Hand-over after the visit to the switchboard builder

They need a Type 2 surge protector for 35 mm rails, for single-phase 230 V boards (TT and TN-S) in homes and small shops. It protects line to neutral and neutral to earth. We would sell 100,000 a year. Works cost should stay under 9 euros.

**Electrical**
- IEC 61643-11; the supply can run 10 % high. Nothing may leak to earth in normal service.
- 20 kA repeatedly and 40 kA once (8/20 µs), with under 2 kV left between line and neutral.
- Upstream: a 125 A gG fuse, fault current up to 25 kA.
- A worn-out path must isolate itself before it overheats, and show it on the front without power.
- A volt-free changeover contact, 250 V 0.5 A, reports a worn or missing path. Its 1.5 mm² wires are prepared off the board.

**Fitting**
- Rail EN 60715 TH35-7.5. Two modules, 36 mm wide. DIN 43880 cover: 45 mm nose, shoulders at most 44 mm in front of the rail.
- At most 70 mm deep in front of the rail and 120 mm across it, signal connector and rail release included. Under 300 g, hung either way up.
- Wires of 4 to 25 mm² or comb pins 4 × 1.5 mm, tightened to 2.5 N m. Fitters lean on the screwdriver with 100 N.

**Service**
- Each path is replaced alone, by hand, with the wiring left in place. It comes out with 15 to 60 N and takes a 100 N push. A spare must not work in the wrong place or the wrong way round.
- IP20, also with a path removed. Up to 60 °C in the board.

**Our side**
We are a mid-sized low-voltage switchgear firm: press shop, moulding shop, tool room, soldering and assembly lines. Regular suppliers do die casting, turned parts, sintering, extrusions, rubber, springs, fasteners, plating, heat treatment, circuit boards and electronic components.

**Design reasoning**

**Two paths in 36 mm**

The supply reaches 253 V, so the line-to-neutral element needs a continuous rating above that. A varistor rated 275 V does it. A gas tube there would strike and then have to put out an arc fed by the mains. Between neutral and earth the choice turns round: a varistor always leaks a little, while a tube is open until it strikes. So I use a varistor from L to N and a 255 V tube from N to PE, both bought and rated 40 kA.

Each path must be replaced alone with the wires in place. One fixed block fails that, and one wide plug-in block would throw away a good path with the bad one. I take a wired base and two cartridges, 17.6 mm wide on a 17.8 mm pitch. The 40 kA varistor is 34 mm square, so it cannot lie across a cartridge; it stands on edge, parallel to the flanks. The 45 mm nose leaves 42.6 mm inside the sleeve, enough for the disc and a blade near each end.

The price aim settles the next point. The 20 mm tube could have a smaller cartridge, but I give both elements the same sleeve, carrier, blades and electrodes. A small moulded key in one of two positions tells them apart. It is as long as the blades, 10 mm, so in the wrong bay it lands on the floor before the blades reach their sockets. The blades sit 2 mm off centre, so a reversed cartridge is stopped too.

**Letting go of a worn varistor**

A worn varistor warms up over time. A small bought thermal cut-out in series would have to pass 40 kA, which such parts are not rated for. I make the joint itself the fuse: a copper strip soldered to the electrode's tab with bismuth-tin, which melts at 138 °C, 78 K above the hottest board. A spring-loaded lever pulls on the strip.

The spring pulls 4.9 N at 28 mm above the pivot, and the joint sits at 23.2 mm, so the spring loads it with 4.9 × 28 / 23.2 = 5.9 N. The signal plunger under the lever's tip adds about half a newton. Over 4 × 5 mm that is 0.3 MPa. When the solder melts, the lever swings 18° and opens at least 10.7 × (1 − cos 18°) + 20.7 × sin 18° = 6.9 mm. That is ample against the 3 mm of air I want for a 4 kV impulse. The spring still pulls about 1.5 N at the end. The lever carries a green flag under a diamond window; when it leaves, a red film shows. No power is needed.

The lever's tip also holds down a plunger in the base, which presses a microswitch. Tripping the lever or removing the cartridge frees the plunger to rise 2 mm, so one feeler reports both. Two switches in a chain make the changeover contact. A detachable three-pole plug lets the signal wires be prepared off the board.

**Carrying 40 kA**

A 40 kA 8/20 pulse brings about 20,000 A²s. The hottest section I find is the socket's bronze tail, 7 × 0.8 mm: 20,000 × 1.3e-7 / ((5.6e-6)² × 3.3e6) ≈ 25 K. Sockets are phosphor bronze because they must stay springy. The bars and blades do not spring, so tinned brass serves and costs less than bronze. Electrodes and trip strips are copper.

Each socket leg presses with about 36 N, an estimate. Four blade faces at a friction of 0.17 to 0.3 then hold the cartridge with 24 to 43 N. Ribs in the bay enter slits in the sleeve before the blades reach their slots, so it goes in straight.

**Wires, screws and rail**

A milled brass terminal block would work, but three in each product strain 9 euros. I fold a steel cage from 2 mm strip. The screw bears on a fixed brass tongue and draws the cage up, closing the opening from 7.5 to 0.3 mm. The roof is doubled, which gives five turns of M5 thread. At 2.5 N m the clamp force is about 2.5 / (0.2 × 0.005) = 2,500 N. That bends the cage's floor hard enough that soft steel would yield, so the cage must be case hardened; the model still has it in plain DC01.

When the screw is undone its head meets the housing. Without a stop it would then jack the housing off the foot. The screw's hollow tip is therefore flared to 6 mm inside the cage, and the cage stops on it. A flare 0.5 mm thick would shear at about 1.5 N m, and a driver set to 2.5 N m would then jack the case open. So the flare is 1 mm thick and the bore ends within it. It hangs on the screw's 4 mm point. At 240 MPa in shear it holds π × 4 × 1 × 240 = 3,020 N, which takes 3,020 × 0.2 × 0.005 = 3.0 N m.

The foot has fixed hooks for one rail lip and a sliding latch for the other. The latch spring gives (16.5 − 14) × 2.2 = 5.5 N at rest. That exceeds the 3 N weight limit, so the unit cannot push its own latch open whichever way up it hangs. Pulled 3 mm out it gives 12 N, easy with a screwdriver.

**Where to split the case**

Two side shells would put a joint through the bay floor and the terminal partitions. I split the case level, 13 mm above its back. Terminals, plungers and board then load into the housing from behind, and the foot closes it with four snaps.

At this volume the case, the cartridge bodies and the small moving plastic pieces are injection moulded, the deep ones with 0.5° of draft. Slides form the wire funnels and rail slots. Housing, foot, sleeves and keys are PA6 V0. Carriers and levers are glass-filled, because they stand under spring load for years. The latch slides, so it is acetal; the plungers are PBT-GF30 V0. Sockets, bars, electrodes, trip strips and cages come from progressive dies with bends they can form. The blades are blanked flat, and the screws are cold headed. Switches, header, plug, board screws, solder preforms, varistor and tube are bought.

**Order of assembly**

Cartridge: solder the electrodes to the element, seat it in the carrier and pour the epoxy with the well facing up. Fit the near blade and solder it to its electrode; add the key and red film. Weld the braid to strip and far blade, stake the lever to the strip and fit them. Solder the fusible joint with the lever's tip held flush, hook on the spring and push on the sleeve.

Base: run the screws into the cages and flare them; weld the sockets to the bars; slip the cages over the tongues. Load these into the housing, then plungers, springs and board. Snap on the foot, slide in the latch, and plug in the cartridges and signal plug.

**Against the brief**

- Width 36 mm, nose 45 mm, shoulders 44 mm: met at nominal size, but with no margin, so the mouldings must be held on the minus side and measured.
- Depth: 67.2 − 5.5 = 61.7 mm of the 70 mm allowed, met. Across the rail: 54.5 + 53 = 107.5 mm of 120 mm with the plug in and the latch pulled out, met.
- Mass: estimated at 150 to 230 g, to be weighed.
- Rail: met for a 35 mm rail, with 0.3 mm of play in the 35.3 mm recess. A rail at the upper limit of 35.3 mm has no play, so the recess must be widened by its own moulding tolerance, and that fit is to be tested.
- 253 V supply and no earth leakage: met by the elements' ratings. 20 and 40 kA, under 2 kV: to be tested. IEC 61643-11: not shown until its type tests are passed, temporary overvoltages included.
- 25 kA fault behind the 125 A fuse: to be tested. There is no overcurrent fuse inside.
- Self-isolation: not met. The gap is 6.9 mm by geometry; the thermal trip is to be tested. The gap has no arc shutter, so it breaks only a worn element's small current, and the fuse must clear a short circuit. In between, a failing varistor can draw 1.25 × 125 = 156 A for two hours, and more for minutes, without blowing the fuse, and the arc could set the cartridge alight. A sprung insulating shutter must therefore close the gap behind the strip; its room and cost are to be worked out and its breaking current tested. The solder's creep under steady pull at 60 °C also needs a long test.
- Front indication: met once the joint lets go. The flag's edge then stands 37.8 × sin 6° = 4 mm from the pivot's line, and the window starts at 10.2 mm. The window is an open hole, so dust can enter.
- Signal contact: ratings met, with 1 A at 250 V against 0.5 A. The plug's 2.4 mm mouths take 1.5 mm² wires, 1.6 mm across. The switch is held only 0.8 mm past its switching point, against about 0.3 mm of play, so changeover is checked on every unit.
- Wires: seven strands making 25 mm² measure 6.4 mm across and enter the round 7.8 mm mouth and the 7.5 mm opening. Level with the tongue's underside the mouth is still 2 × √(3.9² − 3.2²) = 4.5 mm wide, so 4 mm comb pins fit. Fine-stranded 25 mm² with a ferrule is to be tested.
- 2.5 N m: to be tested on hardened cages, with the cage floor as the place to watch. Undone against its stop, the flared tip stands 3.0 N m by the sum above, only a fifth more than the driver gives; that is to be tested too.
- 100 N on a screw: 100 × 8 / (6 × 2² / 6) = 200 MPa in the bar's leg, which half-hard brass takes, as it yields at about 360 MPa; the thin ribs under it in the foot are to be tested. 100 N on a cartridge: to be tested.
- Pull of 15 to 60 N: 24 to 43 N estimated, to be tested.
- One path replaced alone, by hand, with the wires in place: met by the separate cartridges.
- Wrong place or wrong way round: met. The key then misses its slot by 3.3 mm, or the blades theirs by 4 mm, with at most 0.5 mm of play a side.
- Hung either way up: met, with at least 5.5 N of latch spring against 3 N. 60 °C in the board: to be tested.
- IP20: screw heads lie 4.5 mm down 8 mm wells, which the jointed finger enters by 3.8 mm, and the empty bay has only narrow slots. A wire mouth 8 mm wide, with its throat 2.8 mm in front of the raised cage, would let the finger touch live metal. So the mouths are round, 7.8 mm across, and narrow to that size 4 mm in front of the cage. The finger's tip, rounded to 4 mm, enters them by 4 − √(4² − 3.9²) = 3.1 mm: met by this sum, and still to be tried with the finger.
- 9 euros: not costed; pieces, tools and labour must be priced at 100,000 a year before release. The shared cartridge pieces, folded cages and brass bars serve it.

**Next**

The model below still lacks the arc shutter, the hardened cages and the wider rail recess, and these hold up its release. The shutter's room behind the strip comes first, then its cost and the breaking test.

design.py (build123d, millimetres) builds the pieces and their assembly, and ends with product, the parts list, where each made piece names the folder of its shop programs. Its other words: bodies: what moves as one, the first standing still; joins: how the copies of a body hold; joints: a tree, each at 0 in the pose drawn; after: joints that move first; holds_by: the pair that keeps a setting, or hand, or load; stops: copies that meet at the end of a range; couples: gears, screws, belts and cables; followers: pushed along until they touch; springs: their two ends; order: each copy with the way it comes from, and how far; show: about six seconds of the product at work; stands: false if it is held, hung or bolted down; mounted: what a wall, door or bench holds; in_place: wound, tied or threaded where it sits; yearly: how many are made in a year; spec: the ratings, loads, sizes and flows of such a product; tools: tool points with their payload; harnesses: wires and cables with their ends, holds and runs, cut to length. Part 1 of 2:

FILE: design.py
"""Pluggable Type 2 surge protector, 1+NPE, 275 V, 20/40 kA, for a 35 mm rail."""
from math import asin, copysign, cos, degrees, radians, sin, tan

from build123d import *


DRAFT = 0.5
SLOPE = tan(radians(DRAFT))
SNUG, PLAY, SLACK = 0.1, 0.15, 0.25  # clearance a side: where a cartridge is located, at moulded pieces, at stamped pieces

# Base
LENGTH, WIDTH, POLE = 90, 36, 17.8
POLES = (-POLE / 2, POLE / 2)  # varistor, gas tube
SEAM_Z, BAY_Z, SHOULDER_Z = 13, 21, 49.5
BAY, BEVEL, HEEL, EDGE_R = 45.3, 2.8, (3, 2), 0.6
WALL, END_WALL, FLOOR, RIB = 1.8, 2, 1.3, 1.2
LIP, LIP_H = 0.9, 2.5  # lap joint at the seam
SNAP_Y, SNAP_W, SNAP_X, SNAP_Z, BARB = 9.5, 5, 15.2, 17.1, 0.7
INNER_X, INNER_Y = WIDTH / 2 - WALL, LENGTH / 2 - END_WALL
CEILING_Z = SHOULDER_Z - END_WALL
CELL_Y, BARRIER_Y, KEEPER_Y = 14.75, (12.4, 13.4), 21.6  # walls between sockets and signal parts, ribs over the sockets
SHROUD_X, SHROUD_W, SHROUD_H = (-7, -3.5), 4.4, 4  # round each blade's outer edge: 6.3 of creepage to the flank

# Foot for the top-hat rail EN 60715 TH35-7.5
RECESS, RAIL_Z, RAIL_SLOT, HOOK_REACH = 35.3, 5.5, 1.2, 1.5
HOOK_W = 8
DECK_Z = RAIL_Z + RIB
LATCH_W, LATCH_WINGS, LATCH_L, LATCH_REACH, LATCH_TRAVEL = 7.6, 11.6, 32.3, 2.5, 3
LATCH_Z, LATCH_FLOOR, WING_Z, LATCH_H, LATCH_HEAD = 0.2, 1.4, 2.9, 4.7, 1.8
LATCH_SPRING = dict(wire=0.5, outer=3, active_coils=16, free_length=16.5, fitted_length=14, ends="closed")
LATCH_NOSE = RAIL_Z - RAIL_SLOT - LATCH_Z
LATCH_WEDGE = (-1.5, -0.5)  # behind the nose's flat land, a slope wedges the rail's lip
ABUTMENT_W = 2.6
LATCH_STOP_Y = RECESS / 2 + LATCH_HEAD + LATCH_TRAVEL

# Terminals for 4 to 25 mm2 (IEC 60999-1) and comb pins 4 x 1.5
TERMINAL_Y, ACCESS_D = 34.5, 8
TERMINALS = {"N": (POLES[1], -1), "L": (POLES[0], 1), "PE": (POLES[1], 1)}  # x, and which end
MOUTH_D, MOUTH_Z, FUNNEL = 7.8, 23.3, 1  # IP20: a test finger enters 3.1 past the funnel, and the cage lies 4 behind it
CAGE_W, CAGE_L, CAGE_T, CAGE_R, CAGE_Z = 13.6, 10, 2, 1, 19  # two laps give five turns of thread
CAGE_OPEN, CAGE_SEAT, LAP_X, LAP_GAP = 7.5, 0.3, (4.4, -5), 0.25  # when shut, its bends meet the tongue's edges
APRON_W, APRON_Y, APRON_RELIEF = 7, 4.5, (2, 1.5)  # shuts the mouth under the risen cage; y and z to which it is cut free
GUIDE_T, GUIDE_Y, GUIDE_Z = 1.4, 3.5, 17.3  # ribs that guide a cage
SCREW_D, SCREW_PITCH, SCREW_L, HEAD_D, HEAD_H = 5, 0.8, 13.7, 9, 2.8  # M5
BEAD_D, BEAD_H = 6, 1  # the screw's tip, flared in the cage, stops it when undone, so that it can't jack the case open
POINT_D, POINT_BORE, POINT_DEPTH = 4, 2, 0.6  # hollow dog point, which passes the M5 hole and flares like a semi-tubular rivet; its bore ends within the flare
CROSS, CROSS_W, CROSS_CORE, CROSS_DEPTH, SLOT_DEPTH = 5, 1, (1.5, 3.2), 2.2, 1.2  # No. 2 recess with a conical core; square-ended wings
BAR_T, BAR_W, BAR_R, BAR_Y, BRIDGE_Z = 2, 7, 0.9, 26.5, (18, 23.6)
TONGUE_W, BAR_SHOULDERS, LEG_X = 9, 13, (-4.5, 1.5)
TONGUE_Z = CAGE_Z + CAGE_OPEN + BAR_T
WELL_Z = TONGUE_Z + SCREW_L + HEAD_H + SLACK  # IP20: the head lies 4.5 down its well, and a test finger enters 3.8
CAGE_TRAVEL, CAGE_ROOF = CAGE_OPEN - CAGE_SEAT, CAGE_OPEN + BAR_T + BEAD_H
CAGE_TOP = CAGE_ROOF + 2 * CAGE_T + LAP_GAP
BLADE_X, BLADE_Y, BLADE_T, BLADE_L, BLADE_HEAD = -2, 18, 1, 10, 17.5
BLADE_SLOT = (BAR_W + 2 * SLACK, BLADE_T + 4 * SLACK)
SOCKET_T, SOCKET_R, SOCKET_H, SOCKET_LEAN, SOCKET_FLARE, SOCKET_LIP = 0.8, 1.6, 8.8, 14, 35, 3.4
SOCKET_PRELOAD = 2.5  # degrees that each leg is bent further than it sits
SOCKET_TOP = DECK_Z + SOCKET_H + SOCKET_R + SOCKET_T

# Remote contact
PLUG_X, PLUG_PITCH, PLUG_W, PLUG_H, PLUG_L, PLUG_DROP = -9.5, 3.81, 11.8, 11.1, 9.5, 0.8
PLUG_SCREW_Y, PLUG_SCREW_Z, PLUG_SCREW_D = -4.5, 7.2, 3
HEADER_W, HEADER_H, HEADER_L, HEADER_Z, HEADER_PIN_Y = 12.8, 7.2, 9.2, 2, 8
PLUG_NOSE = (11.2, 6.5, 5.4)
BOARD_Z, BOARD_T = HEADER_Z + HEADER_H, 1.2
BOARD_TOP = BOARD_Z + BOARD_T
BOARD_X, BOARD_Y, NECK_W, NECK_Y = (-13.4, 13), (-11, 13), 5.4, -32.6
PLUNGER_X, PLUNGER_Y, PLUNGER_W, PLUNGER_ENDS, PLUNGER_TRAVEL = 0.8, 10, 2.2, (-5.2, -1), 2
COLLAR_W, COLLAR_T = 4, 1.1
COLLAR_Z = BAY_Z - FLOOR - PLUNGER_TRAVEL - COLLAR_T
SWITCH, SWITCH_X, SWITCH_Y, SWITCH_PITCH = (5.8, 12.8, 6.5), -2.9, 0, 5.08
ARM, ARM_Y, ARM_Z = (3, 16, 0.3), -5.4, 6.8  # the switch's long lever and its hinge
ARM_PRESSED = 2.2  # 0.8 past its switching point at 5 degrees; under 2 degrees the springy lever bends, by 1.7 N a mm
ARM_RELEASED = degrees(asin(sin(radians(ARM_PRESSED)) + PLUNGER_TRAVEL / ARM[1]))
PLUNGER_SPRING = dict(wire=0.3, outer=3.6, active_coils=6, free_length=10.5, fitted_length=COLLAR_Z - BOARD_TOP, ends="closed")
BOARD_SCREWS, BOARD_SCREW_L = [(-1.3, -4.5), (-1.3, 8.5)], 9.5
BOARD_SCREW_HOLE, PLUNGER_HOLE, SWITCH_HOLE, PIN_HOLE = 2.4, 2.5, 1.4, 1.2
PLUNGERS = [(x + PLUNGER_X, PLUNGER_Y) for x in POLES]
SWITCHES = [(x + SWITCH_X, SWITCH_Y) for x in POLES]

# Cartridge, whose nose is 45 mm over the grip ribs, to DIN 43880; heights from its underside
CART_W, CART_L, CART_H, NOSE_L, STEP_Z = 17.6, 45, 46.2, 44, 32
BROW_Z, HUMP_Y, VALLEY_Y, VALLEY_Z = 45, (-20.5, -7, 7.5), (10.5, 18), 43.3
WINDOW_Y, WINDOW_W, WINDOW_L = 14.5, 6.4, 4.5
GRIP_W, GRIPS = 14.4, [(35.8, 38.6), (41.2, 43.6)]
VENT_X, VENT_Z = (-7.4, -5.8), (25.5, 29.8)
HEM_Z = 0.2  # the sleeve ends short, so that the carrier seats on the bay floor
CATCH_W, CATCH_Z, FLAP_W, FLAP_H, SLIT = 5, (6, 9.5), 8, 16, 1.5  # the slits beside the flaps run on the bay's guide ribs
SKIN, SIDE_SKIN = 1.2, 0.9
CARRIER_X, CARRIER_H, WEB_X = 7.3, 37.4, 0.4
CARRIER_Y = CART_L / 2 - SKIN - PLAY
SLOT_X, CHEEK_H = -0.6, 6  # end of the blades' slots
KEY_YS, KEY_T, KEY_W, KEY_HEAD = (-11.3, -8), 1.4, 4.5, 7.7  # the key is as long as the blades, so that a wrong cartridge stays dead
VARISTOR, TUBE_D, ELEMENT_T, ELEMENT_Z = 34, 20, 3.8, CARRIER_H / 2
PLATE_W, PLATE_H, PLATE_R, PLATE_T, TAB_W, TAB_X, TAB_Y = 23, 25, 2, 0.6, 7, -7, 13
ELEMENT_X = WEB_X + SKIN + PLATE_T
REAR_TAB_Y, REAR_TAB_Z = -BLADE_Y - (BLADE_T + PLATE_T) / 2, ELEMENT_Z - (PLATE_H - TAB_W) / 2
TAB_GRIP = 0.04  # by which the lips of the tabs' slots are tight

# Thermal disconnector
PIVOT_Y, PIVOT_Z, PIVOT_D, HUB_D, LEAN, SWING = 2, 4.5, 2.8, 5, 13, 18  # the swing opens a gap of 6.9
LEVER_X, LEVER_T, TIP_Y, TIP_R = WEB_X - PLAY, 1.6, PLUNGER_Y - PIVOT_Y, 1.2
FLAG_R, FLAG_W, FLAG_T, FLAG_ANGLES = 37.8, 8, 0.9, (9, 24)
STRIP_W, STRIP_T, STRIP_Y, FUSE_L, FUSE_T = 5, 0.8, -1, 4, 0.3
STRIP_Z = ELEMENT_Z + (PLATE_H - TAB_W) / 2
STUD_YS, STUD_D, STUD_HOLE, STUD_HEAD = (5.2, 8.6), 1.5, 1.6, (2.6, 0.7)
PEG_R, PEG_ANGLE, PEG_D, SPRING_X = 29, 15, 2.6, -4.5
TRIP_SPRING = dict(wire=0.5, outer=5, active_coils=16, free_length=17, fitted_length=30, ends="hooks")  # 4.9 N set, 1.5 N tripped
HOOK_R = (PEG_D + TRIP_SPRING["wire"]) / 2  # the hooks lie round the pegs' far sides
SPRING_Y = PIVOT_Y + PEG_R * sin(radians(PEG_ANGLE)) + HOOK_R
SPRING_Z = PIVOT_Z + PEG_R * cos(radians(PEG_ANGLE))
BRAID_X, BRAID_L, BRAID_LAP = -3.7, 30, 4
FENCE_Y, FENCE_H, SHELF_Y = sum(KEY_YS) / 2, 19.5, 8.8  # ribs that keep the braid from the other blade and from the element's tab
MARKER, MARKER_R, MARKER_Y = (7, 5, 0.25), 0.5, 15.5  # hidden by the flag until it trips

ON_FLOOR = (Align.CENTER, Align.CENTER, Align.MIN)


def span(u0, u1, v0, v1, mode=Mode.ADD):
    """A rectangle between limits, in the open sketch."""
    with Locations(((u0 + u1) / 2, (v0 + v1) / 2)):
        Rectangle(abs(u1 - u0), abs(v1 - v0), mode=mode)


def outline(*points):
    """A polygon through points, in the open sketch."""
    Polygon(*points, align=None)


def drafted(amount, mode=Mode.ADD, axis=Axis.Z):
    """Extrudes the last sketch, which faces along axis, with mould draft."""
    prisms = []
    for prism in extrude(amount=amount, mode=Mode.PRIVATE).solids():
        root, *sides, _ = prism.faces().sort_by(axis, reverse=amount < 0)
        prisms.append(prism.draft(sides, Plane(root), -DRAFT))
    add(prisms, mode=mode)


def bent(plane, path, width, t, r):
    """A strip along a middle line in the plane, with inner bend radius r."""
    with BuildPart() as strip:
        with BuildLine(plane) as middle:
            FilletPolyline(*path, radius=r + t / 2)
        start, toward = (plane.from_local_coords(point) for point in path[:2])
        with BuildSketch(Plane(start, x_dir=plane.z_dir, z_dir=toward - start)):
            Rectangle(width, t)
        sweep(path=middle.wire())
    return strip.part


def housing_hollow():
    with BuildPart() as hollow:
        with BuildSketch(Plane.XY.offset(SEAM_Z)):
            RectangleRounded(2 * INNER_X, 2 * INNER_Y, EDGE_R)
        drafted(CEILING_Z - SEAM_Z)
        with BuildSketch(Plane.XY.offset(CEILING_Z)):
            Rectangle(2 * WIDTH, BAY + 2 * WALL + 0.3)
        drafted(BAY_Z - FLOOR - CEILING_Z, Mode.SUBTRACT)
        with BuildSketch(Plane.YZ):
            with Locations((-INNER_Y, CEILING_Z), (INNER_Y, CEILING_Z)):
                RegularPolygon(END_WALL, 4)
        extrude(amount=WIDTH, both=True, mode=Mode.SUBTRACT)
        with BuildSketch(Plane.XY.offset(SEAM_Z)):  # rebate for the foot's lip
            RectangleRounded(WIDTH - 2 * LIP, LENGTH - 2 * LIP, EDGE_R)
        extrude(amount=LIP_H + 0.1)
        with Locations(*[(x, y + ARM_Y + 0.8 * ARM[1], BAY_Z - FLOOR) for x, y in SWITCHES]):  # room over the switches' levers
            Box(ARM[0] + 4 * SLACK, ARM[1] / 2, 3 * PLAY, align=ON_FLOOR)
    return hollow.part


def snap_windows():
    """Openings in the bay floor over the four snap ledges."""
    with BuildPart() as windows:
        with BuildSketch(Plane.XY.offset(BAY_Z)):
            with GridLocations(SNAP_X + INNER_X + 0.1, 2 * SNAP_Y, 2, 2):
                Rectangle(INNER_X + 0.1 - SNAP_X, SNAP_W + 1)
        drafted(SNAP_Z - BAY_Z)
    return windows.part


def screw_wells():
    with BuildPart() as wells:
        with BuildSketch(Plane.XY.offset(SHOULDER_Z)):
            with Locations(*[(x, end * TERMINAL_Y) for x, end in TERMINALS.values()]):
                Circle(ACCESS_D / 2)
        drafted(WELL_Z - SHOULDER_Z)
    return wells.part


def wire_funnels():
    with BuildPart() as funnels:
        for x, end in TERMINALS.values():
            for y, flare in ((LENGTH / 2, FUNNEL), (LENGTH / 2 - FUNNEL, 0), (INNER_Y - 0.2, -SLOPE * END_WALL)):
                with BuildSketch(Plane.XZ.offset(-end * y)):
                    with Locations((x, MOUTH_Z)):
                        Circle(MOUTH_D / 2 + flare)
            loft(ruled=True)
    return funnels.part


def make_housing():
    with BuildPart() as housing:
        with BuildSketch(Plane.XY.offset(SEAM_Z)):
            Rectangle(WIDTH, LENGTH)
        drafted(SHOULDER_Z - SEAM_Z)
        chamfer(housing.edges().group_by(Axis.Z)[-1].sort_by(SortBy.LENGTH)[:2], BEVEL)
        fillet(housing.edges().filter_by_position(Axis.Z, SEAM_Z + 1, SHOULDER_Z + 1), EDGE_R)
        with BuildSketch(Plane.XY.offset(SHOULDER_Z)):
            Rectangle(2 * WIDTH, BAY + 2 * SLOPE * (SHOULDER_Z - BAY_Z))
        drafted(BAY_Z - SHOULDER_Z, Mode.SUBTRACT)
        add(housing_hollow(), mode=Mode.SUBTRACT)

        # Partitions between the poles, cage guides, bar keepers and collars over the screws
        side, front, back = CAGE_W / 2 + PLAY, TERMINAL_Y + CAGE_L / 2 + SLACK, TERMINAL_Y - CAGE_L / 2 - SLACK
        bay_wall = BAY / 2 + 1
        with BuildSketch(Plane.XY.offset(CEILING_Z)):
            span(-WALL / 2, WALL / 2, bay_wall, INNER_Y + 0.5)
            span(-WALL / 2, WALL / 2, WALL - back, -INNER_Y - 0.5)
        drafted(SEAM_Z + LIP_H + PLAY - CEILING_Z)
        with BuildSketch(Plane.XY.offset(CEILING_Z)):
            span(-WALL / 2, WALL / 2, -bay_wall, -back)
        drafted(BRIDGE_Z[1] + SLACK - CEILING_Z)
        for x, end in TERMINALS.values():
            with BuildSketch(Plane.XY.offset(CEILING_Z)):
                for s in (-1, 1):
                    jamb, root = x + s * (APRON_W / 2 + 3 * SLACK), x + s * (POLE / 2 - (1 if s * x > 0 else 0.1))
                    span(jamb, jamb + s * GUIDE_T, end * front, end * (INNER_Y + 0.5))
                    span(x + s * (TONGUE_W / 2 + SNUG), root, end * back, end * (back - WALL))
                for y in (TERMINAL_Y - GUIDE_Y, TERMINAL_Y + GUIDE_Y):
                    span(0, x - copysign(side, x), end * y - GUIDE_T / 2, end * y + GUIDE_T / 2)
            drafted(GUIDE_Z - CEILING_Z)
            with BuildSketch(Plane.XY.offset(CEILING_Z)):
                span(x - GUIDE_T / 2, x + GUIDE_T / 2, end * bay_wall, end * back)
            drafted(TONGUE_Z + SLACK - CEILING_Z)
            with BuildSketch(Plane.XY.offset(CEILING_Z)):
                with Locations((x, end * TERMINAL_Y)):
                    Circle(ACCESS_D / 2 + GUIDE_T)
            drafted(WELL_Z - CEILING_Z)
        add([screw_wells(), wire_funnels()], mode=Mode.SUBTRACT)

        # In the bay: pointed guide ribs for the sleeves, shrouds for the blades
        with BuildSketch(Plane.XY.offset(BAY_Z)):
            with GridLocations(POLE, BAY, 2, 2), GridLocations(FLAP_W + SLIT, 0, 2, 1):
                Rectangle(SLIT - 2 * SNUG, 2 * SKIN)
        drafted(FLAP_H - 0.5)
        chamfer(housing.edges().filter_by(Axis.Y).filter_by_position(Axis.Z, BAY_Z + FLAP_H - 1, BAY_Z + FLAP_H), 0.3)
        with BuildSketch(Plane.XY.offset(BAY_Z)):
            with GridLocations(POLE, 2 * BLADE_Y, 2, 2):
                span(*SHROUD_X, -SHROUD_W / 2, SHROUD_W / 2)
                with Locations((BLADE_X, 0)):
                    Rectangle(*BLADE_SLOT, mode=Mode.SUBTRACT)
        drafted(SHROUD_H)

        # Under the bay: forks that locate the sockets and hold them down, and a barrier that laps the foot's cells
        with BuildSketch(Plane.XY.offset(BAY_Z - FLOOR)):
            with Locations((BLADE_X, 0)), GridLocations(POLE, 2 * KEEPER_Y, 2, 2):
                Rectangle(BLADE_SLOT[0] + WALL, RIB)
        drafted(SOCKET_TOP + SNUG - BAY_Z + FLOOR)
        with BuildSketch(Plane.XY.offset(BAY_Z - FLOOR)):
            with Locations((BLADE_X, 0)), GridLocations(POLE, 2 * KEEPER_Y, 2, 2), GridLocations(BLADE_SLOT[0] + WALL, 0, 2, 1):
                Rectangle(WALL, RIB)
            span(-INNER_X - 0.1, INNER_X + 0.1, *BARRIER_Y)
        drafted(SEAM_Z + LIP_H + PLAY - BAY_Z + FLOOR)
        with BuildSketch(Plane.XY.offset(BAY_Z - FLOOR)):
            span(PLAY - INNER_X, INNER_X - PLAY, *BARRIER_Y)
        drafted(SEAM_Z - BAY_Z + FLOOR)

        # A tongue shuts the header's notch, holds the header down and takes the board's pull
        with BuildSketch(Plane.XY.offset(SEAM_Z + LIP_H + PLAY)):
            span(PLUG_X - HEADER_W / 2, PLUG_X + HEADER_W / 2, 0.5 - LENGTH / 2, -INNER_Y)
        drafted(BOARD_Z - SEAM_Z - LIP_H)

        # Bay floor: slots for blades and coding keys, plunger guides, board bosses, snap ledges
        with BuildSketch(Plane.XY.offset(BAY_Z)):
            for x, key_y in zip(POLES, KEY_YS):
                with Locations((x + BLADE_X, -BLADE_Y), (x + BLADE_X, BLADE_Y)):
                    Rectangle(*BLADE_SLOT)
                with Locations((x + BLADE_X + (BAR_W - KEY_W) / 2, key_y)):
                    Rectangle(KEY_W + 4 * SLACK, KEY_T + 4 * SLACK)
            with Locations(*PLUNGERS):
                span(PLUNGER_ENDS[0] - PLAY, PLUNGER_ENDS[1] + PLAY, -PLUNGER_W / 2 - PLAY, PLUNGER_W / 2 + PLAY)
        extrude(amount=-FLOOR, mode=Mode.SUBTRACT)
        with BuildSketch(Plane.XY.offset(BAY_Z - FLOOR)):
            with Locations(*BOARD_SCREWS):
                Circle(2.4)
        drafted(BOARD_TOP - BAY_Z + FLOOR)
        with BuildSketch(Plane.XY.offset(BOARD_TOP)):
            with Locations(*BOARD_SCREWS):
                Circle(0.9)
        drafted(BAY_Z - FLOOR - BOARD_TOP, Mode.SUBTRACT)
        with BuildSketch(Plane.XY.offset(SNAP_Z)):
            with GridLocations(2 * (SNAP_X + PLAY) + RIB, 2 * SNAP_Y, 2, 2):
                Rectangle(RIB, SNAP_W + 0.9)
        extrude(amount=SEAM_Z + LIP_H + 0.1 - SNAP_Z)
        add(snap_windows(), mode=Mode.SUBTRACT)
    return housing.part


def foot_hollow():
    with BuildPart() as hollow:
        with BuildSketch(Plane.XY.offset(SEAM_Z + LIP_H)):
            RectangleRounded(2 * INNER_X, 2 * INNER_Y, EDGE_R)
        drafted(FLOOR - SEAM_Z - LIP_H)
        with BuildSketch(Plane.XY.offset(FLOOR)):  # deck over the rail and the latch
            Rectangle(WIDTH, RECESS + 2 * WALL)
            span(-LATCH_WINGS / 2 - WALL, LATCH_WINGS / 2 + WALL, 0, LENGTH / 2)
        drafted(DECK_Z - FLOOR, Mode.SUBTRACT)
        with BuildSketch(Plane.YZ):
            outline((LENGTH / 2 - HEEL[0] - 0.5, FLOOR), (LENGTH / 2, FLOOR), (LENGTH / 2, WALL + HEEL[1]))
            mirror(about=Plane.YZ)
        extrude(amount=WIDTH, both=True, mode=Mode.SUBTRACT)
        with BuildSketch(Plane.XY.offset(SEAM_Z + LIP_H)):  # notch for the signal header
            with Locations((PLUG_X, -LENGTH / 2)):
                Rectangle(HEADER_W + 2 * PLAY, 2 * HEEL[0])
        drafted(HEADER_Z - SEAM_Z - LIP_H)
    return hollow.part


def rail_slots():
    """The slots behind the two fixed hooks."""
    with BuildPart() as slots:
        with BuildSketch(Plane.YZ.offset(-WIDTH / 2)):
            span(-RECESS / 2 - 0.1, -RECESS / 2 + HOOK_REACH + 0.3, RAIL_Z - RAIL_SLOT - 0.05, RAIL_Z + 0.1)
        drafted(HOOK_W + 0.3, axis=Axis.X)
        mirror(about=Plane.YZ)
    return slots.part


def barb_windows():
    """Openings in the deck under the four snap barbs."""
    with BuildPart() as windows:
        with BuildSketch(Plane.XY.offset(RAIL_Z)):
            with GridLocations(SNAP_X + INNER_X + 0.05, 2 * SNAP_Y, 2, 2):
                Rectangle(INNER_X + 0.25 - SNAP_X, SNAP_W + 0.6)
        drafted(SNAP_Z + PLAY - RAIL_Z)
    return windows.part


def latch_groove():
    with BuildPart() as groove:
        with BuildSketch(Plane.ZX.offset(LENGTH / 2)):
            with Locations((LATCH_Z + (WING_Z + LATCH_H) / 2, 0)):
                Rectangle(LATCH_H - WING_Z + 4 * PLAY, LATCH_WINGS + 4 * PLAY)
        drafted(LATCH_STOP_Y - LENGTH / 2 - 0.1, axis=Axis.Y)
    return groove.part


def make_foot():
    rim = SEAM_Z + LIP_H
    with BuildPart() as foot:
        with BuildSketch(Plane.XY.offset(SEAM_Z)):
            RectangleRounded(WIDTH, LENGTH, EDGE_R)
        drafted(-SEAM_Z)
        with BuildSketch(Plane.XY.offset(SEAM_Z)):
            RectangleRounded(WIDTH - 2 * (LIP + PLAY), LENGTH - 2 * (LIP + SLACK), EDGE_R)
        extrude(amount=LIP_H)
        add(foot_hollow(), mode=Mode.SUBTRACT)

        # Cells that part the sockets from each other and from the board; seats for the bars' legs and the header
        heel, half, leg = BAR_Y + BAR_T / 2 + 2 * SLACK, BAR_W / 2 + 2 * SLACK, BAR_Y - BAR_T / 2 - PLAY
        with BuildSketch(Plane.XY.offset(FLOOR)):
            for x, inward in zip(POLES, (1, -1)):
                side, wall = x + BLADE_X + inward * half, -inward * (INNER_X + 0.3)
                span(wall, side + inward * RIB, CELL_Y - RIB, heel + RIB)
                span(wall, side, CELL_Y, heel, Mode.SUBTRACT)
            mirror(about=Plane.XZ)
        drafted(rim - FLOOR)
        with BuildSketch(Plane.XY.offset(FLOOR)):
            for x, end in TERMINALS.values():
                span(x - WALL - 0.1, x + 0.1, end * (RECESS / 2 + 1), end * (heel + 0.5))
            with Locations((PLUG_X, HEADER_L + (RIB - LENGTH) / 2)):
                Rectangle(HEADER_W - 3, RIB)
        drafted(DECK_Z - FLOOR)
        for x, end in TERMINALS.values():  # a ramp leads each leg to its stop
            with BuildSketch(Plane.YZ.offset(x)):
                outline(*[(end * (leg - y), DECK_Z + z) for y, z in ((0, 0), (0, 1.5), (1, 2.8), (3.5, 2.8), (3.5, 0))])
            extrude(amount=WALL, dir=(-1, 0, 0))
        with Locations((PLUG_X, HEADER_L - LENGTH / 2, FLOOR)):
            Box(HEADER_W / 2, 2, HEADER_Z - FLOOR, align=ON_FLOOR)

        # Rail recess, heels and fixed hooks
        with BuildSketch(Plane.YZ):
            outline((LENGTH / 2 - HEEL[0], 0), (LENGTH / 2, 0), (LENGTH / 2, HEEL[1]))
            outline((0, 0), (RECESS / 2 + 0.1, 0), (RECESS / 2, RAIL_Z), (0, RAIL_Z))
            mirror(about=Plane.YZ)
        extrude(amount=WIDTH, both=True, mode=Mode.SUBTRACT)
        tip, top = HOOK_REACH - RECESS / 2, RAIL_Z - RAIL_SLOT
        with BuildSketch(Plane.XY.offset(top)):
            span(WIDTH / 2 - HOOK_W, WIDTH / 2 - SLOPE * (SEAM_Z - top), -RECESS / 2 - 0.3, tip)
            mirror(about=Plane.YZ)
        drafted(-top)
        chamfer(foot.edges().group_by(Axis.Z)[0].filter_by_position(Axis.Y, tip - 0.1, tip), HOOK_REACH - 0.1)
        add([rail_slots(), latch_groove()], mode=Mode.SUBTRACT)

        # Latch channel and the spring's abutment
        roof = LATCH_Z + LATCH_H + 2 * PLAY
        seat = RECESS / 2 + LATCH_HEAD + LATCH_SPRING["fitted_length"]
        with BuildSketch():
            span(-LATCH_WINGS / 2 - 2 * PLAY, LATCH_WINGS / 2 + 2 * PLAY, 0, LATCH_STOP_Y)
            span(-LATCH_W / 2 - PLAY, LATCH_W / 2 + PLAY, 0, LENGTH)
        drafted(roof, Mode.SUBTRACT)
        with BuildSketch(Plane.XY.offset(roof)):
            span(-ABUTMENT_W / 2, ABUTMENT_W / 2, seat, seat + END_WALL)
        drafted(LATCH_Z + LATCH_FLOOR + 2 * PLAY - roof)

        # Snap arms
        with BuildSketch(Plane.XY.offset(DECK_Z)):
            with GridLocations(2 * SNAP_X - RIB, 2 * SNAP_Y, 2, 2):
                Rectangle(RIB + 0.2, SNAP_W + 0.3)
        drafted(SNAP_Z + 2.3 - DECK_Z)
        with BuildSketch(Plane.XZ.offset(-SNAP_Y), Plane.XZ.offset(SNAP_Y)):
            outline((SNAP_X - 0.2, SNAP_Z + PLAY), (SNAP_X + BARB, SNAP_Z + PLAY), (SNAP_X + BARB, SNAP_Z + 0.75), (SNAP_X - 0.2, SNAP_Z + 2.3))
            mirror(about=Plane.YZ)
        extrude(amount=SNAP_W / 2, both=True)
        add(barb_windows(), mode=Mode.SUBTRACT)
    return foot.part


def make_latch():
    """Origin: under the latch, at the wall of the rail recess."""
    catch = (LENGTH - RECESS) / 2 - 0.05
    groove = LATCH_SPRING["outer"] / 2 + PLAY
    with BuildPart() as latch:
        with BuildSketch(Plane.YZ):  # ramped nose
            outline((0.4, 0), (LATCH_HEAD, 0), (LATCH_HEAD, LATCH_H), (LATCH_WEDGE[1], LATCH_H), (LATCH_WEDGE[0], LATCH_NOSE),
                    (-LATCH_REACH, LATCH_NOSE), (-LATCH_REACH, LATCH_NOSE - 0.9))
        extrude(amount=LATCH_WINGS / 2, both=True)
        with BuildSketch():  # floor, with the eye for a screwdriver
            span(-LATCH_W / 2, LATCH_W / 2, LATCH_HEAD, LATCH_L)
            fillet(vertices().group_by(Axis.Y)[-1], 1.5)
            with Locations((0, LATCH_L - 3.2)):
                RectangleRounded(4.4, 2, 0.4, mode=Mode.SUBTRACT)
        extrude(amount=LATCH_FLOOR)
        with BuildSketch():
            span(groove, LATCH_W / 2, LATCH_HEAD, catch)
            mirror(about=Plane.YZ)
        extrude(amount=WING_Z)
        with BuildSketch(Plane.XY.offset(WING_Z)):  # wings, ending in barbed arms
            out, arm = LATCH_WINGS / 2, LATCH_W / 2 + 1
            outline((groove, LATCH_HEAD), (out, LATCH_HEAD), (out, catch), (out + 1, catch), (out + 1, catch + 0.6), (out - 0.2, catch + 2.5),
                    (arm, catch + 2.5), (arm, catch - 7.5), (LATCH_W / 2, catch - 7.5), (LATCH_W / 2, catch), (groove, catch))
            mirror(about=Plane.YZ)
        extrude(amount=LATCH_H - WING_Z)
    return latch.part


def make_spring(sizes):
    with BuildPart() as spring:
        with BuildSketch():
            Circle(sizes["outer"] / 2)
            Circle(sizes["outer"] / 2 - sizes["wire"], mode=Mode.SUBTRACT)
        extrude(amount=sizes["fitted_length"])
    return spring.part


def cage_path():
    """Middle line (x, z) of the cage, whose ends lap in the roof; z = 0 is the wire's seat."""
    x, roof, top = (CAGE_W - CAGE_T) / 2, CAGE_ROOF + CAGE_T / 2, CAGE_TOP - CAGE_T / 2
    return [(LAP_X[0], roof), (-x, roof), (-x, -CAGE_T / 2), (x, -CAGE_T / 2), (x, top), (LAP_X[1], top)]


def apron_path():
    """Middle line (y, z) of the apron, from the middle of the cage's floor."""
    return [(0, -CAGE_T / 2), (APRON_Y, -CAGE_T / 2), (APRON_Y, -CAGE_TRAVEL)]


def make_cage():
    with BuildPart() as cage:
        add(bent(Plane.XZ, cage_path(), CAGE_L, CAGE_T, CAGE_R))
        with BuildSketch(Plane.YZ):
            span(APRON_RELIEF[0], CAGE_L, -CAGE_T, APRON_RELIEF[1])
        extrude(amount=CAGE_W, both=True, mode=Mode.SUBTRACT)
        add(bent(Plane.YZ, apron_path(), APRON_W, CAGE_T, CAGE_R))
        Cylinder(SCREW_D / 2, CAGE_TOP, align=ON_FLOOR, mode=Mode.SUBTRACT)
    return cage.part


def make_terminal_screw(flared=True):
    tip_d = BEAD_D if flared else POINT_D
    tip_h = BEAD_H * (BEAD_D**2 - POINT_BORE**2) / (tip_d**2 - POINT_BORE**2)
    with BuildPart() as screw:
        with Locations((0, 0, BEAD_H)):
            Cylinder(SCREW_D / 2, SCREW_L - BEAD_H, align=ON_FLOOR)
        with Locations((0, 0, BEAD_H - tip_h)):
            Cylinder(tip_d / 2, tip_h, align=ON_FLOOR)
        with Locations((0, 0, POINT_DEPTH)):
            Cylinder(POINT_BORE / 2, POINT_DEPTH + tip_h, align=(Align.CENTER, Align.CENTER, Align.MAX), mode=Mode.SUBTRACT)
        with Locations((0, 0, SCREW_L)):
            Cylinder(HEAD_D / 2, HEAD_H, align=ON_FLOOR)
        fillet(screw.edges().sort_by(Axis.Z)[-1], 0.3)
        for length, angle, depth in ((CROSS, 0, CROSS_DEPTH), (CROSS, 90, CROSS_DEPTH), (HEAD_D, 0, SLOT_DEPTH)):
            with BuildSketch(Plane.XY.offset(SCREW_L + HEAD_H)):
                Rectangle(length, CROSS_W, rotation=angle)
            extrude(amount=-depth, mode=Mode.SUBTRACT)
        with Locations((0, 0, SCREW_L + HEAD_H - CROSS_DEPTH)):
            Cone(CROSS_CORE[0] / 2, CROSS_CORE[1] / 2, CROSS_DEPTH, align=ON_FLOOR, mode=Mode.SUBTRACT)
    return screw.part


def bar_path(end):
    """Middle line (y, z) of a bar, from the foot of its leg to the tip of the terminal tongue."""
    top = TONGUE_Z - DECK_Z - BAR_T / 2
    return [(0, 0), (0, top), (end * (TERMINAL_Y + CAGE_L / 2 - BAR_Y), top)]


def make_bar(end, bridge):
    low, high = (z - DECK_Z for z in BRIDGE_Z)
    with BuildPart() as bar:
        add(bent(Plane.YZ, bar_path(end), 2 * WIDTH, BAR_T, BAR_T))
        with BuildSketch(Plane.XZ):
            span(-TONGUE_W / 2, TONGUE_W / 2, high, TONGUE_Z)
            span(-BAR_SHOULDERS / 2 - bridge, BAR_SHOULDERS / 2, low, high)  # its shoulders lean on both ribs behind the cage
            span(*LEG_X, -1, low)
            fillet(vertices().filter_by_position(Axis.Y, low - 1, high + 1), BAR_R)
        extrude(amount=WIDTH, both=True, mode=Mode.INTERSECT)
    return bar.part


def make_pole_bar():
    return make_bar(1, 0)


def make_neutral_bar():
    return make_bar(-1, POLE)


def socket_path():
    """Middle line (y, z) of the lyre contact, as its blade spreads it: from the flared lip round the loop to the weld tail on the bar."""
    lean, flare, r = radians(SOCKET_LEAN), radians(SOCKET_FLARE), SOCKET_R + SOCKET_T / 2
    reach = r / cos((flare + lean) / 2)
    y, z = (BLADE_T + SOCKET_T) / 2 + r - reach * cos((flare - lean) / 2), SOCKET_H + reach * sin((flare - lean) / 2)
    low, high, tail = SOCKET_T / 2, SOCKET_H + r, BAR_Y - BLADE_Y - (BAR_T + SOCKET_T) / 2
    base = y + (z - low) * tan(lean)
    return [(-y - SOCKET_LIP * sin(flare), z + SOCKET_LIP * cos(flare)), (-y, z), (-base, low), (base, low),
            (base - (high - low) * tan(lean), high), (tail, high), (tail, BRIDGE_Z[1] - DECK_Z)]


def make_socket():
    return bent(Plane.YZ, socket_path(), BAR_W, SOCKET_T, SOCKET_R)


def make_plunger():
    """Origin: on the pin's axis, under the collar. The head's nose holds the switch's lever down."""
    nose = BOARD_TOP + ARM_Z + ARM[1] * sin(radians(ARM_PRESSED)) + ARM[2] / 2 - COLLAR_Z
    near, far = PLUNGER_ENDS
    with BuildPart() as plunger:
        with BuildSketch(Plane.XZ):
            span(near, far, nose, BAY_Z - COLLAR_Z)
            span(-COLLAR_W / 2, far, 0, nose)
        extrude(amount=PLUNGER_W / 2, both=True)
        chamfer(plunger.edges().group_by(Axis.Z)[-1], 0.2)
        Box(COLLAR_W, COLLAR_W, COLLAR_T, align=ON_FLOOR)
        with BuildSketch():
            Circle(PLUNGER_W / 2)
        extrude(amount=DECK_Z + 0.7 - COLLAR_Z)
    return plunger.part


def make_board():
    with BuildPart() as board:
        with BuildSketch():
            span(*BOARD_X, *BOARD_Y)
            span(BLADE_X - NECK_W / 2, BLADE_X + NECK_W / 2, PLAY - INNER_Y, 0)
            span(PLUG_X - HEADER_W / 2 + 0.2, PLUG_X + HEADER_W / 2 - 0.2, PLAY - INNER_Y, NECK_Y)
            fillet(vertices(), 1)
            with Locations(*BOARD_SCREWS):
                Circle(BOARD_SCREW_HOLE / 2, mode=Mode.SUBTRACT)
            with Locations(*PLUNGERS):
                Circle(PLUNGER_HOLE / 2, mode=Mode.SUBTRACT)
            with Locations(*SWITCHES), GridLocations(0, SWITCH_PITCH, 1, 3):
                Circle(SWITCH_HOLE / 2, mode=Mode.SUBTRACT)
            with Locations((PLUG_X, HEADER_PIN_Y - LENGTH / 2)), GridLocations(PLUG_PITCH, 0, 3, 1):
                Circle(PIN_HOLE / 2, mode=Mode.SUBTRACT)
        extrude(amount=BOARD_T)
    return board.part


def make_board_screw():
    with BuildPart() as screw:
        with BuildSketch(Plane.XZ):
            outline((0, -BOARD_SCREW_L), (0.2, -BOARD_SCREW_L), (1.1, 1.8 - BOARD_SCREW_L), (1.1, 0), (2.1, 0), (2.1, 1.1), (1.4, 1.8), (0, 1.8))
        revolve()
    return screw.part


def make_microswitch():
    with BuildPart() as switch:
        Box(*SWITCH, align=ON_FLOOR)
        with Locations((0, ARM_Y, ARM_Z)):
            Cylinder(0.65, ARM[0] + 0.2, rotation=(0, 90, 0), mode=Mode.SUBTRACT)
        with Locations((0, 0, 1.5)), GridLocations(0, 6.5, 1, 2):
            Cylinder(1, SWITCH[0], rotation=(0, 90, 0), mode=Mode.SUBTRACT)
        with BuildSketch():
            with GridLocations(0, SWITCH_PITCH, 1, 3):
                Rectangle(1.2, 0.5)
        extrude(amount=-3.5)
    return switch.part


def make_switch_lever():
    with BuildPart() as lever:
        Cylinder(0.6, ARM[0], rotation=(0, 90, 0))
        Box(*ARM, align=(Align.CENTER, Align.MIN, Align.CENTER))
    return lever.part


def make_header_pin():
    return bent(Plane.YZ, [(1.5, HEADER_H / 2), (HEADER_PIN_Y, HEADER_H / 2), (HEADER_PIN_Y, HEADER_H + 3)], 0.8, 0.8, 0.4)


def plug_nose():
    with BuildPart() as nose:
        with Locations((0, PLUG_NOSE[1] / 2, HEADER_H / 2)):
            Box(*PLUG_NOSE)
            with Locations((0, 0, PLUG_NOSE[2] / 2)):  # latching bead
                Cylinder(0.5, 2 * PLUG_PITCH, rotation=(0, 90, 0))
    return nose.part


def make_header():
    """Origin: the lower edge of its mouth. It hangs under the board."""
    with BuildPart() as header:
        Box(HEADER_W, HEADER_L, HEADER_H, align=(Align.CENTER, Align.MIN, Align.MIN))
        add(plug_nose(), mode=Mode.SUBTRACT)
        with GridLocations(PLUG_PITCH, 0, 3, 1):
            add(make_header_pin(), mode=Mode.SUBTRACT)
    return header.part


def make_signal_plug():
    """Origin: as the header's."""
    top = PLUG_H - PLUG_DROP
    with BuildPart() as plug:
        with BuildSketch(Plane.YZ):
            outline((-PLUG_L, -PLUG_DROP), (0, -PLUG_DROP), (0, HEADER_H - 0.5), (-2, HEADER_H - 0.5), (-2.4, top), (1.5 - PLUG_L, top), (-PLUG_L, 4.8))
        extrude(amount=PLUG_W / 2, both=True)
        add(plug_nose())
        with GridLocations(PLUG_PITCH, 0, 3, 1):
            add(make_header_pin(), mode=Mode.SUBTRACT)
            with Locations((0, PLUG_SCREW_Y, PLUG_SCREW_Z)):
                Cylinder(PLUG_SCREW_D / 2, top, align=ON_FLOOR, mode=Mode.SUBTRACT)
            with Locations((0, -PLUG_L, 2)):  # wire mouths
                Box(3.1, 1, 4.2, mode=Mode.SUBTRACT)
                Box(2.4, 13, 3.2, mode=Mode.SUBTRACT)
            with Locations((0, 2.4 - PLUG_L, top)):  # probe slots
                Box(1.6, 0.6, 4, mode=Mode.SUBTRACT)
        with Locations((0, -2.2, HEADER_H)), GridLocations(PLUG_PITCH, 0, 2, 1):  # flutes between the poles
            Cylinder(0.8, top, align=ON_FLOOR, mode=Mode.SUBTRACT)
    return plug.part


def make_plug_screw():
    with BuildPart() as screw:
        Cylinder(PLUG_SCREW_D / 2 - 0.1, 2, align=ON_FLOOR)
        with Locations((0, 0, 2)):
            Box(PLUG_SCREW_D, 0.5, 1.2, rotation=(0, 0, 50), mode=Mode.SUBTRACT)
    return screw.part


def sleeve_hollow():
    with BuildPart() as hollow:
        with BuildSketch():
            RectangleRounded(CART_W - 2 * SIDE_SKIN, CART_L - 2 * SKIN, EDGE_R)
        drafted(CART_H)
        with BuildSketch(Plane.YZ.shift_origin((0, 0, -SKIN))):
            with BuildLine():
                hump = ThreePointArc((HUMP_Y[0] + 0.5, BROW_Z), (HUMP_Y[1], CART_H), (HUMP_Y[2] - 0.3, BROW_Z))
                Polyline(hump @ 1, (VALLEY_Y[0] - 0.3, VALLEY_Z), (VALLEY_Y[1] + 1, VALLEY_Z), (VALLEY_Y[1] + 1.8, BROW_Z - 0.2), (CART_L / 2, BROW_Z - 0.2),
                         (CART_L / 2, 0), (-CART_L / 2, 0), (-CART_L / 2, BROW_Z - 2.5), hump @ 0)
            make_face()
        extrude(amount=CART_W, both=True, mode=Mode.INTERSECT)
    return hollow.part


def make_sleeve():
    low, high, brim = CART_L / 2, NOSE_L / 2, GRIPS[1][1]
    with BuildPart() as sleeve:
        with BuildSketch(Plane.YZ):
            with BuildLine():
                hump = ThreePointArc(*zip(HUMP_Y, (BROW_Z, CART_H, BROW_Z)))
                Polyline(hump @ 1, (VALLEY_Y[0], VALLEY_Z), (VALLEY_Y[1], VALLEY_Z), (VALLEY_Y[1] + 1, BROW_Z), (high, BROW_Z), (high, STEP_Z + 1),
                         (low, STEP_Z), (low, HEM_Z), (-low, HEM_Z), (-low, STEP_Z), (-high, STEP_Z + 1), (-high, brim), hump @ 0)
            make_face()
            fillet(vertices().filter_by_position(Axis.Y, VALLEY_Z - 1, CART_H), 1.2)
        extrude(amount=CART_W / 2, both=True)
        fillet(sleeve.faces().filter_by(Axis.X).edges().filter_by_position(Axis.Z, 1, CART_H + 1), 0.3)
        with BuildSketch(Plane.YZ):  # grip ribs
            for z0, z1 in GRIPS:
                outline((high - 0.3, z0 - 0.3), (low, z0 + 0.3), (low, z1 - 0.5), (high - 0.3, z1 + 0.1))
            mirror(about=Plane.YZ)
        extrude(amount=GRIP_W / 2, both=True)
        add(sleeve_hollow(), mode=Mode.SUBTRACT)
        with BuildSketch(Plane.XY.offset(BROW_Z - SKIN)):  # ribs that push the carrier home
            with GridLocations(CART_W / 2, 2 * (CARRIER_Y - 1), 2, 2):
                Rectangle(SIDE_SKIN, 2)
        drafted(CARRIER_H + SKIN - BROW_Z)
        with BuildSketch(Plane.XY.offset(VALLEY_Z)):  # status window
            outline((0, WINDOW_Y - WINDOW_L / 2), (WINDOW_W / 2, WINDOW_Y), (0, WINDOW_Y + WINDOW_L / 2), (-WINDOW_W / 2, WINDOW_Y))
        extrude(amount=SKIN, both=True, mode=Mode.SUBTRACT)
        with BuildSketch(Plane.XZ):
            span(*VENT_X, *VENT_Z)
            span(-CATCH_W / 2 - PLAY, CATCH_W / 2 + PLAY, CATCH_Z[0] - 2 * PLAY, CATCH_Z[1])  # flaps that snap over the barbs
            with GridLocations(FLAP_W + SLIT, 0, 2, 1):
                Trapezoid(SLIT, FLAP_H, 90 - DRAFT, align=(Align.CENTER, Align.MIN))
                RegularPolygon(SLIT + HEM_Z, 4)  # lead-in
        extrude(amount=CART_L, both=True, mode=Mode.SUBTRACT)
    return sleeve.part


def carrier_block(x, depth, inset=0):
    """The carrier's outline, or a room inside it, drafted from the plane x."""
    y = CARRIER_Y - inset
    with BuildPart() as block:
        with BuildSketch(Plane.YZ.offset(x)):
            outline((-y, inset), (y, inset), (y - SLOPE * CARRIER_H, CARRIER_H - inset), (SLOPE * CARRIER_H - y, CARRIER_H - inset))
            fillet(vertices(), EDGE_R)
        drafted(depth, axis=Axis.X)
    return block.part


def well():
    return carrier_block(CARRIER_X, WEB_X + SKIN - CARRIER_X, SKIN)


def tab_slots():
    """Funnels through the web, whose lips grip the electrodes' tabs all round and keep the resin in."""
    with BuildPart() as slots:
        for place in ((TAB_Y + PLATE_T / 2, STRIP_Z), (REAR_TAB_Y, REAR_TAB_Z)):
            for x, more in ((WEB_X, -TAB_GRIP), (WEB_X + SKIN, 2 * PLATE_T)):
                with BuildSketch(Plane.YZ.offset(x)):
                    with Locations(place):
                        Rectangle(PLATE_T + more, TAB_W + more)
            loft()
    return slots.part


def shroud_pockets():
    with BuildPart() as pockets:
        with BuildSketch(Plane.YZ.offset(-CARRIER_X)):
            span(BLADE_Y - SHROUD_W / 2 - 2 * SLACK, CART_L / 2, -1, SHROUD_H + SLACK)
            mirror(about=Plane.YZ)
        drafted(CARRIER_X + SHROUD_X[1] + 2 * SLACK, axis=Axis.X)
    return pockets.part


def make_carrier():
    depth, over = CARRIER_X + WEB_X, radians(SWING - LEAN)
    lever_stop = PIVOT_Y - (CARRIER_H - PIVOT_Z) * tan(over) - HUB_D / 2 / cos(over)
    with BuildPart() as carrier:
        add(carrier_block(-CARRIER_X, 2 * CARRIER_X))
        add([well(), carrier_block(-CARRIER_X, depth, SKIN)], mode=Mode.SUBTRACT)
        with BuildSketch(Plane.YZ.offset(WEB_X)):
            with Locations((PIVOT_Y, PIVOT_Z)):
                Circle(PIVOT_D / 2)
            with Locations((SPRING_Y - TRIP_SPRING["fitted_length"] + HOOK_R, SPRING_Z)):
                Circle(PEG_D / 2)
            for end in (-1, 1):  # cheeks that guide the blades and the key
                span(end * (BLADE_Y - BLADE_T / 2 - SKIN), end * (CARRIER_Y - 0.5), 0.5, CHEEK_H)
            span(KEY_YS[0] - KEY_T / 2 - SKIN, KEY_YS[1] + KEY_T / 2 + SKIN, 0.5, CHEEK_H)
            span(FENCE_Y - SKIN / 2, FENCE_Y + SKIN / 2, CHEEK_H, FENCE_H)
            span(SHELF_Y, CARRIER_Y - 0.8, FENCE_H - SKIN, FENCE_H)
        drafted(-depth, axis=Axis.X)
        with BuildSketch(Plane.YZ.offset(-CARRIER_X)):  # their slots, which the sleeve shuts
            for y, t in [(-BLADE_Y, BLADE_T), (BLADE_Y, BLADE_T)] + [(y, KEY_T) for y in KEY_YS]:
                span(y - t / 2 - 0.12, y + t / 2 + 0.12, -1, CHEEK_H + 1)
        drafted(CARRIER_X + SLOT_X, Mode.SUBTRACT, Axis.X)
        with BuildSketch(Plane.YZ.offset(-CARRIER_X)):  # gaps for the plunger, and for the lever up to its stop
            span(PLUNGER_Y - PLUNGER_W, PLUNGER_Y + PLUNGER_W, -1, CHEEK_H)
            span(lever_stop - SLOPE * depth, MARKER_Y - MARKER[1] / 2, CARRIER_H - 2, CARRIER_H + 1)
        drafted(depth, Mode.SUBTRACT, Axis.X)
        with BuildSketch(Plane.YZ.offset(-CARRIER_X)):  # way from the fusible joint to the sleeve's vent
            span(BLADE_Y, CART_L / 2, *VENT_Z)
        drafted(CARRIER_X + VENT_X[1], Mode.SUBTRACT, Axis.X)
        add([tab_slots(), shroud_pockets()], mode=Mode.SUBTRACT)
        with BuildSketch(*[Plane.XZ.offset(end * (CARRIER_Y - 0.7)) for end in (-1, 1)]):  # wedges that centre it in the sleeve's mouth
            outline((CARRIER_X, 1), (CART_W / 2 - SIDE_SKIN - SNUG, 1), (CART_W / 2 - SIDE_SKIN - SNUG, 3), (CARRIER_X, CHEEK_H))
        extrude(amount=0.4, both=True)
        with BuildSketch(Plane.YZ):  # barbs
            y, z = CARRIER_Y - SLOPE * CATCH_Z[0], CATCH_Z[0]
            outline((y - 0.2, z), (y + PLAY + BARB, z), (y + PLAY + BARB, z + 1), (y - 0.2, CATCH_Z[1]))
            mirror(about=Plane.YZ)
        extrude(amount=CATCH_W / 2, both=True)
    return carrier.part


def tongue_outline(width, heel, head):
    """Outline (x, z) of a blade or key: its notch takes the end of its slot, and its back lies at the sleeve from heel to head."""
    right, notch = BLADE_X + BAR_W / 2, CHEEK_H + SNUG
    left, back, front = right - width, SIDE_SKIN + SLACK - CART_W / 2, WEB_X - 0.1
    return [(left + 1, -BLADE_L), (right - 1, -BLADE_L), (right, 1 - BLADE_L), (right, 0), (SLOT_X, 0), (SLOT_X, notch), (front, notch),
            (front, head), (back, head), (back, heel), (left, heel), (left, 1 - BLADE_L)]


def make_blade():
    with BuildPart() as blade:
        with BuildSketch(Plane.XZ):
            outline(*tongue_outline(BAR_W, CHEEK_H, BLADE_HEAD))  # the heel stands above the bay's shroud
            fillet(vertices().filter_by(lambda corner: abs(corner.Y) > CHEEK_H + 1), BLADE_T)
        extrude(amount=BLADE_T / 2, both=True)
    return blade.part


def make_coding_key():
    with BuildPart() as key:
        with BuildSketch(Plane.XZ):
            outline(*tongue_outline(KEY_W, HEM_Z, KEY_HEAD))
        extrude(amount=KEY_T / 2, both=True)
    return key.part


def make_varistor():
    with BuildPart() as varistor:
        with BuildSketch(Plane.YZ):
            RectangleRounded(VARISTOR, VARISTOR, 3)
        extrude(amount=ELEMENT_T)
    return varistor.part


def make_gas_tube():
    with BuildPart() as tube:
        with BuildSketch():
            span(0, ELEMENT_T, 0, TUBE_D / 2 - 0.5)  # electrodes
            span(0.5, ELEMENT_T - 0.5, 0, TUBE_D / 2)  # ceramic ring
        revolve(axis=Axis.X)
    return tube.part


def electrode_path(front):
    """Middle line (x, y) of an electrode, from the middle of its plate to the end of its tab."""
    if front:
        x, y = ELEMENT_X - PLATE_T / 2, TAB_Y + PLATE_T / 2
    else:
        x, y = ELEMENT_X + ELEMENT_T + PLATE_T / 2, REAR_TAB_Y
    return [(x, 0), (x, y), (TAB_X, y)]


def make_electrode(front, tab_z):
    path = electrode_path(front)
    with BuildPart() as electrode:
        add(bent(Plane.XY.offset(tab_z), path, TAB_W, PLATE_T, PLATE_T))
        with BuildSketch(Plane.YZ.offset(path[0][0])):
            with Locations((0, ELEMENT_Z)):
                RectangleRounded(PLATE_W, PLATE_H, PLATE_R)
        extrude(amount=PLATE_T / 2, both=True)
    return electrode.part


def make_front_electrode():
    return make_electrode(True, STRIP_Z)


def make_rear_electrode():
    return make_electrode(False, REAR_TAB_Z)


def make_potting(element):
    with BuildPart() as potting:
        add(well())
        split(bisect_by=Plane.YZ.offset(CARRIER_X - 0.1), keep=Keep.BOTTOM)
        add([element.moved(Pos(ELEMENT_X, 0, ELEMENT_Z)), make_front_electrode(), make_rear_electrode()], mode=Mode.SUBTRACT)
    return potting.part


def make_varistor_potting():
    return make_potting(make_varistor())


def make_tube_potting():
    return make_potting(make_gas_tube())


def make_lever(staked=True):
    """Origin: on the pivot, in the face toward the carrier's web."""
    reach, tip_z = LEVER_X + CARRIER_X - PLAY, TIP_R - PIVOT_Z
    studs = [(y - PIVOT_Y, STRIP_Z - PIVOT_Z) for y in STUD_YS]
    with BuildPart() as lever:
        with BuildSketch(Plane.YZ):
            Rectangle(HUB_D, FLAG_R - FLAG_T / 2, rotation=-LEAN, align=(Align.CENTER, Align.MIN))
            outline((0, -2), (TIP_Y - TIP_R, -2), (TIP_Y - TIP_R, tip_z), (TIP_Y + TIP_R, tip_z), (TIP_Y + TIP_R, 0), (0, 4))
            with Locations((TIP_Y, tip_z)):
                Circle(TIP_R)
            with Locations(*studs):
                Circle(STRIP_W / 2)
        extrude(amount=-LEVER_T)
        with BuildSketch(Plane.YZ):  # hub and spring peg
            Circle(HUB_D / 2 + 0.1)
            with PolarLocations(PEG_R, 1, 90 - PEG_ANGLE):
                Circle(PEG_D / 2)
        drafted(-reach, axis=Axis.X)
        with BuildSketch(Plane.YZ):
            Circle(PIVOT_D / 2 + SNUG)
        drafted(-reach, Mode.SUBTRACT, Axis.X)
        for depth in (-FLAG_W / 2, FLAG_W / 2):  # flag
            with BuildSketch(Plane.YZ):
                with BuildLine():
                    CenterArc((0, 0), FLAG_R, 90 - FLAG_ANGLES[1], FLAG_ANGLES[1] - FLAG_ANGLES[0])
                    offset(amount=FLAG_T, side=Side.LEFT)
                make_face()
            drafted(depth, axis=Axis.X)
        head_d, head_h = STUD_HEAD if staked else (STUD_D, STUD_HEAD[1] * (STUD_HEAD[0] / STUD_D) ** 2)
        for x, d, h in ((LEVER_T, STUD_D, STRIP_T), (LEVER_T + STRIP_T, head_d, head_h)):
            with BuildSketch(Plane.YZ.offset(-x)):
                with Locations(*studs):
                    Circle(d / 2)
            extrude(amount=-h)
    return lever.part


def strip_path():
    """Middle line (x, y) of the trip strip, from the braid to the fusible joint."""
    x, y = LEVER_X - LEVER_T - STRIP_T / 2, TAB_Y - FUSE_T - STRIP_T / 2
    return [(x, STRIP_Y), (x, y), (TAB_X, y)]


def make_trip_strip():
    with BuildPart() as strip:
        add(bent(Plane.XY, strip_path(), STRIP_W, STRIP_T, STRIP_T))
        with BuildSketch(Plane.YZ):
            with Locations(*[(y, 0) for y in STUD_YS]):
                Circle(STUD_HOLE / 2)
        extrude(amount=TAB_X, mode=Mode.SUBTRACT)
    return strip.part


def make_fusible_joint():
    with BuildPart() as joint:
        Box(FUSE_L, FUSE_T, STRIP_W, align=(Align.MIN, Align.MAX, Align.CENTER))
    return joint.part


def make_red_marker():
    with BuildPart() as marker:
        with BuildSketch():
            RectangleRounded(*MARKER[:2], MARKER_R)
        extrude(amount=MARKER[2])
    return marker.part


def per_pole(piece, *places):
    """Copies of a piece at the same places of both cartridges."""
    return [Pos(x, 0, BAY_Z) * place * piece for x in POLES for place in places or [Pos()]]


def facing(end, x, y, z):
    """A place at the far end (1), or turned round at the near end (-1)."""
    return Location((x, end * y, z), (0, 0, 90 - 90 * end))


def per_terminal(piece, z):
    return [facing(end, x, TERMINAL_Y, z) * piece for x, end in TERMINALS.values()]


def per_place(piece, places, z):
    return [Pos(x, y, z) * piece for x, y in places]

LATCH_SEAT = (0, RECESS / 2 + LATCH_HEAD, LATCH_Z + LATCH_FLOOR + LATCH_SPRING["outer"] / 2 + 0.1)
HEADER_AT = Pos(PLUG_X, -LENGTH / 2, HEADER_Z)
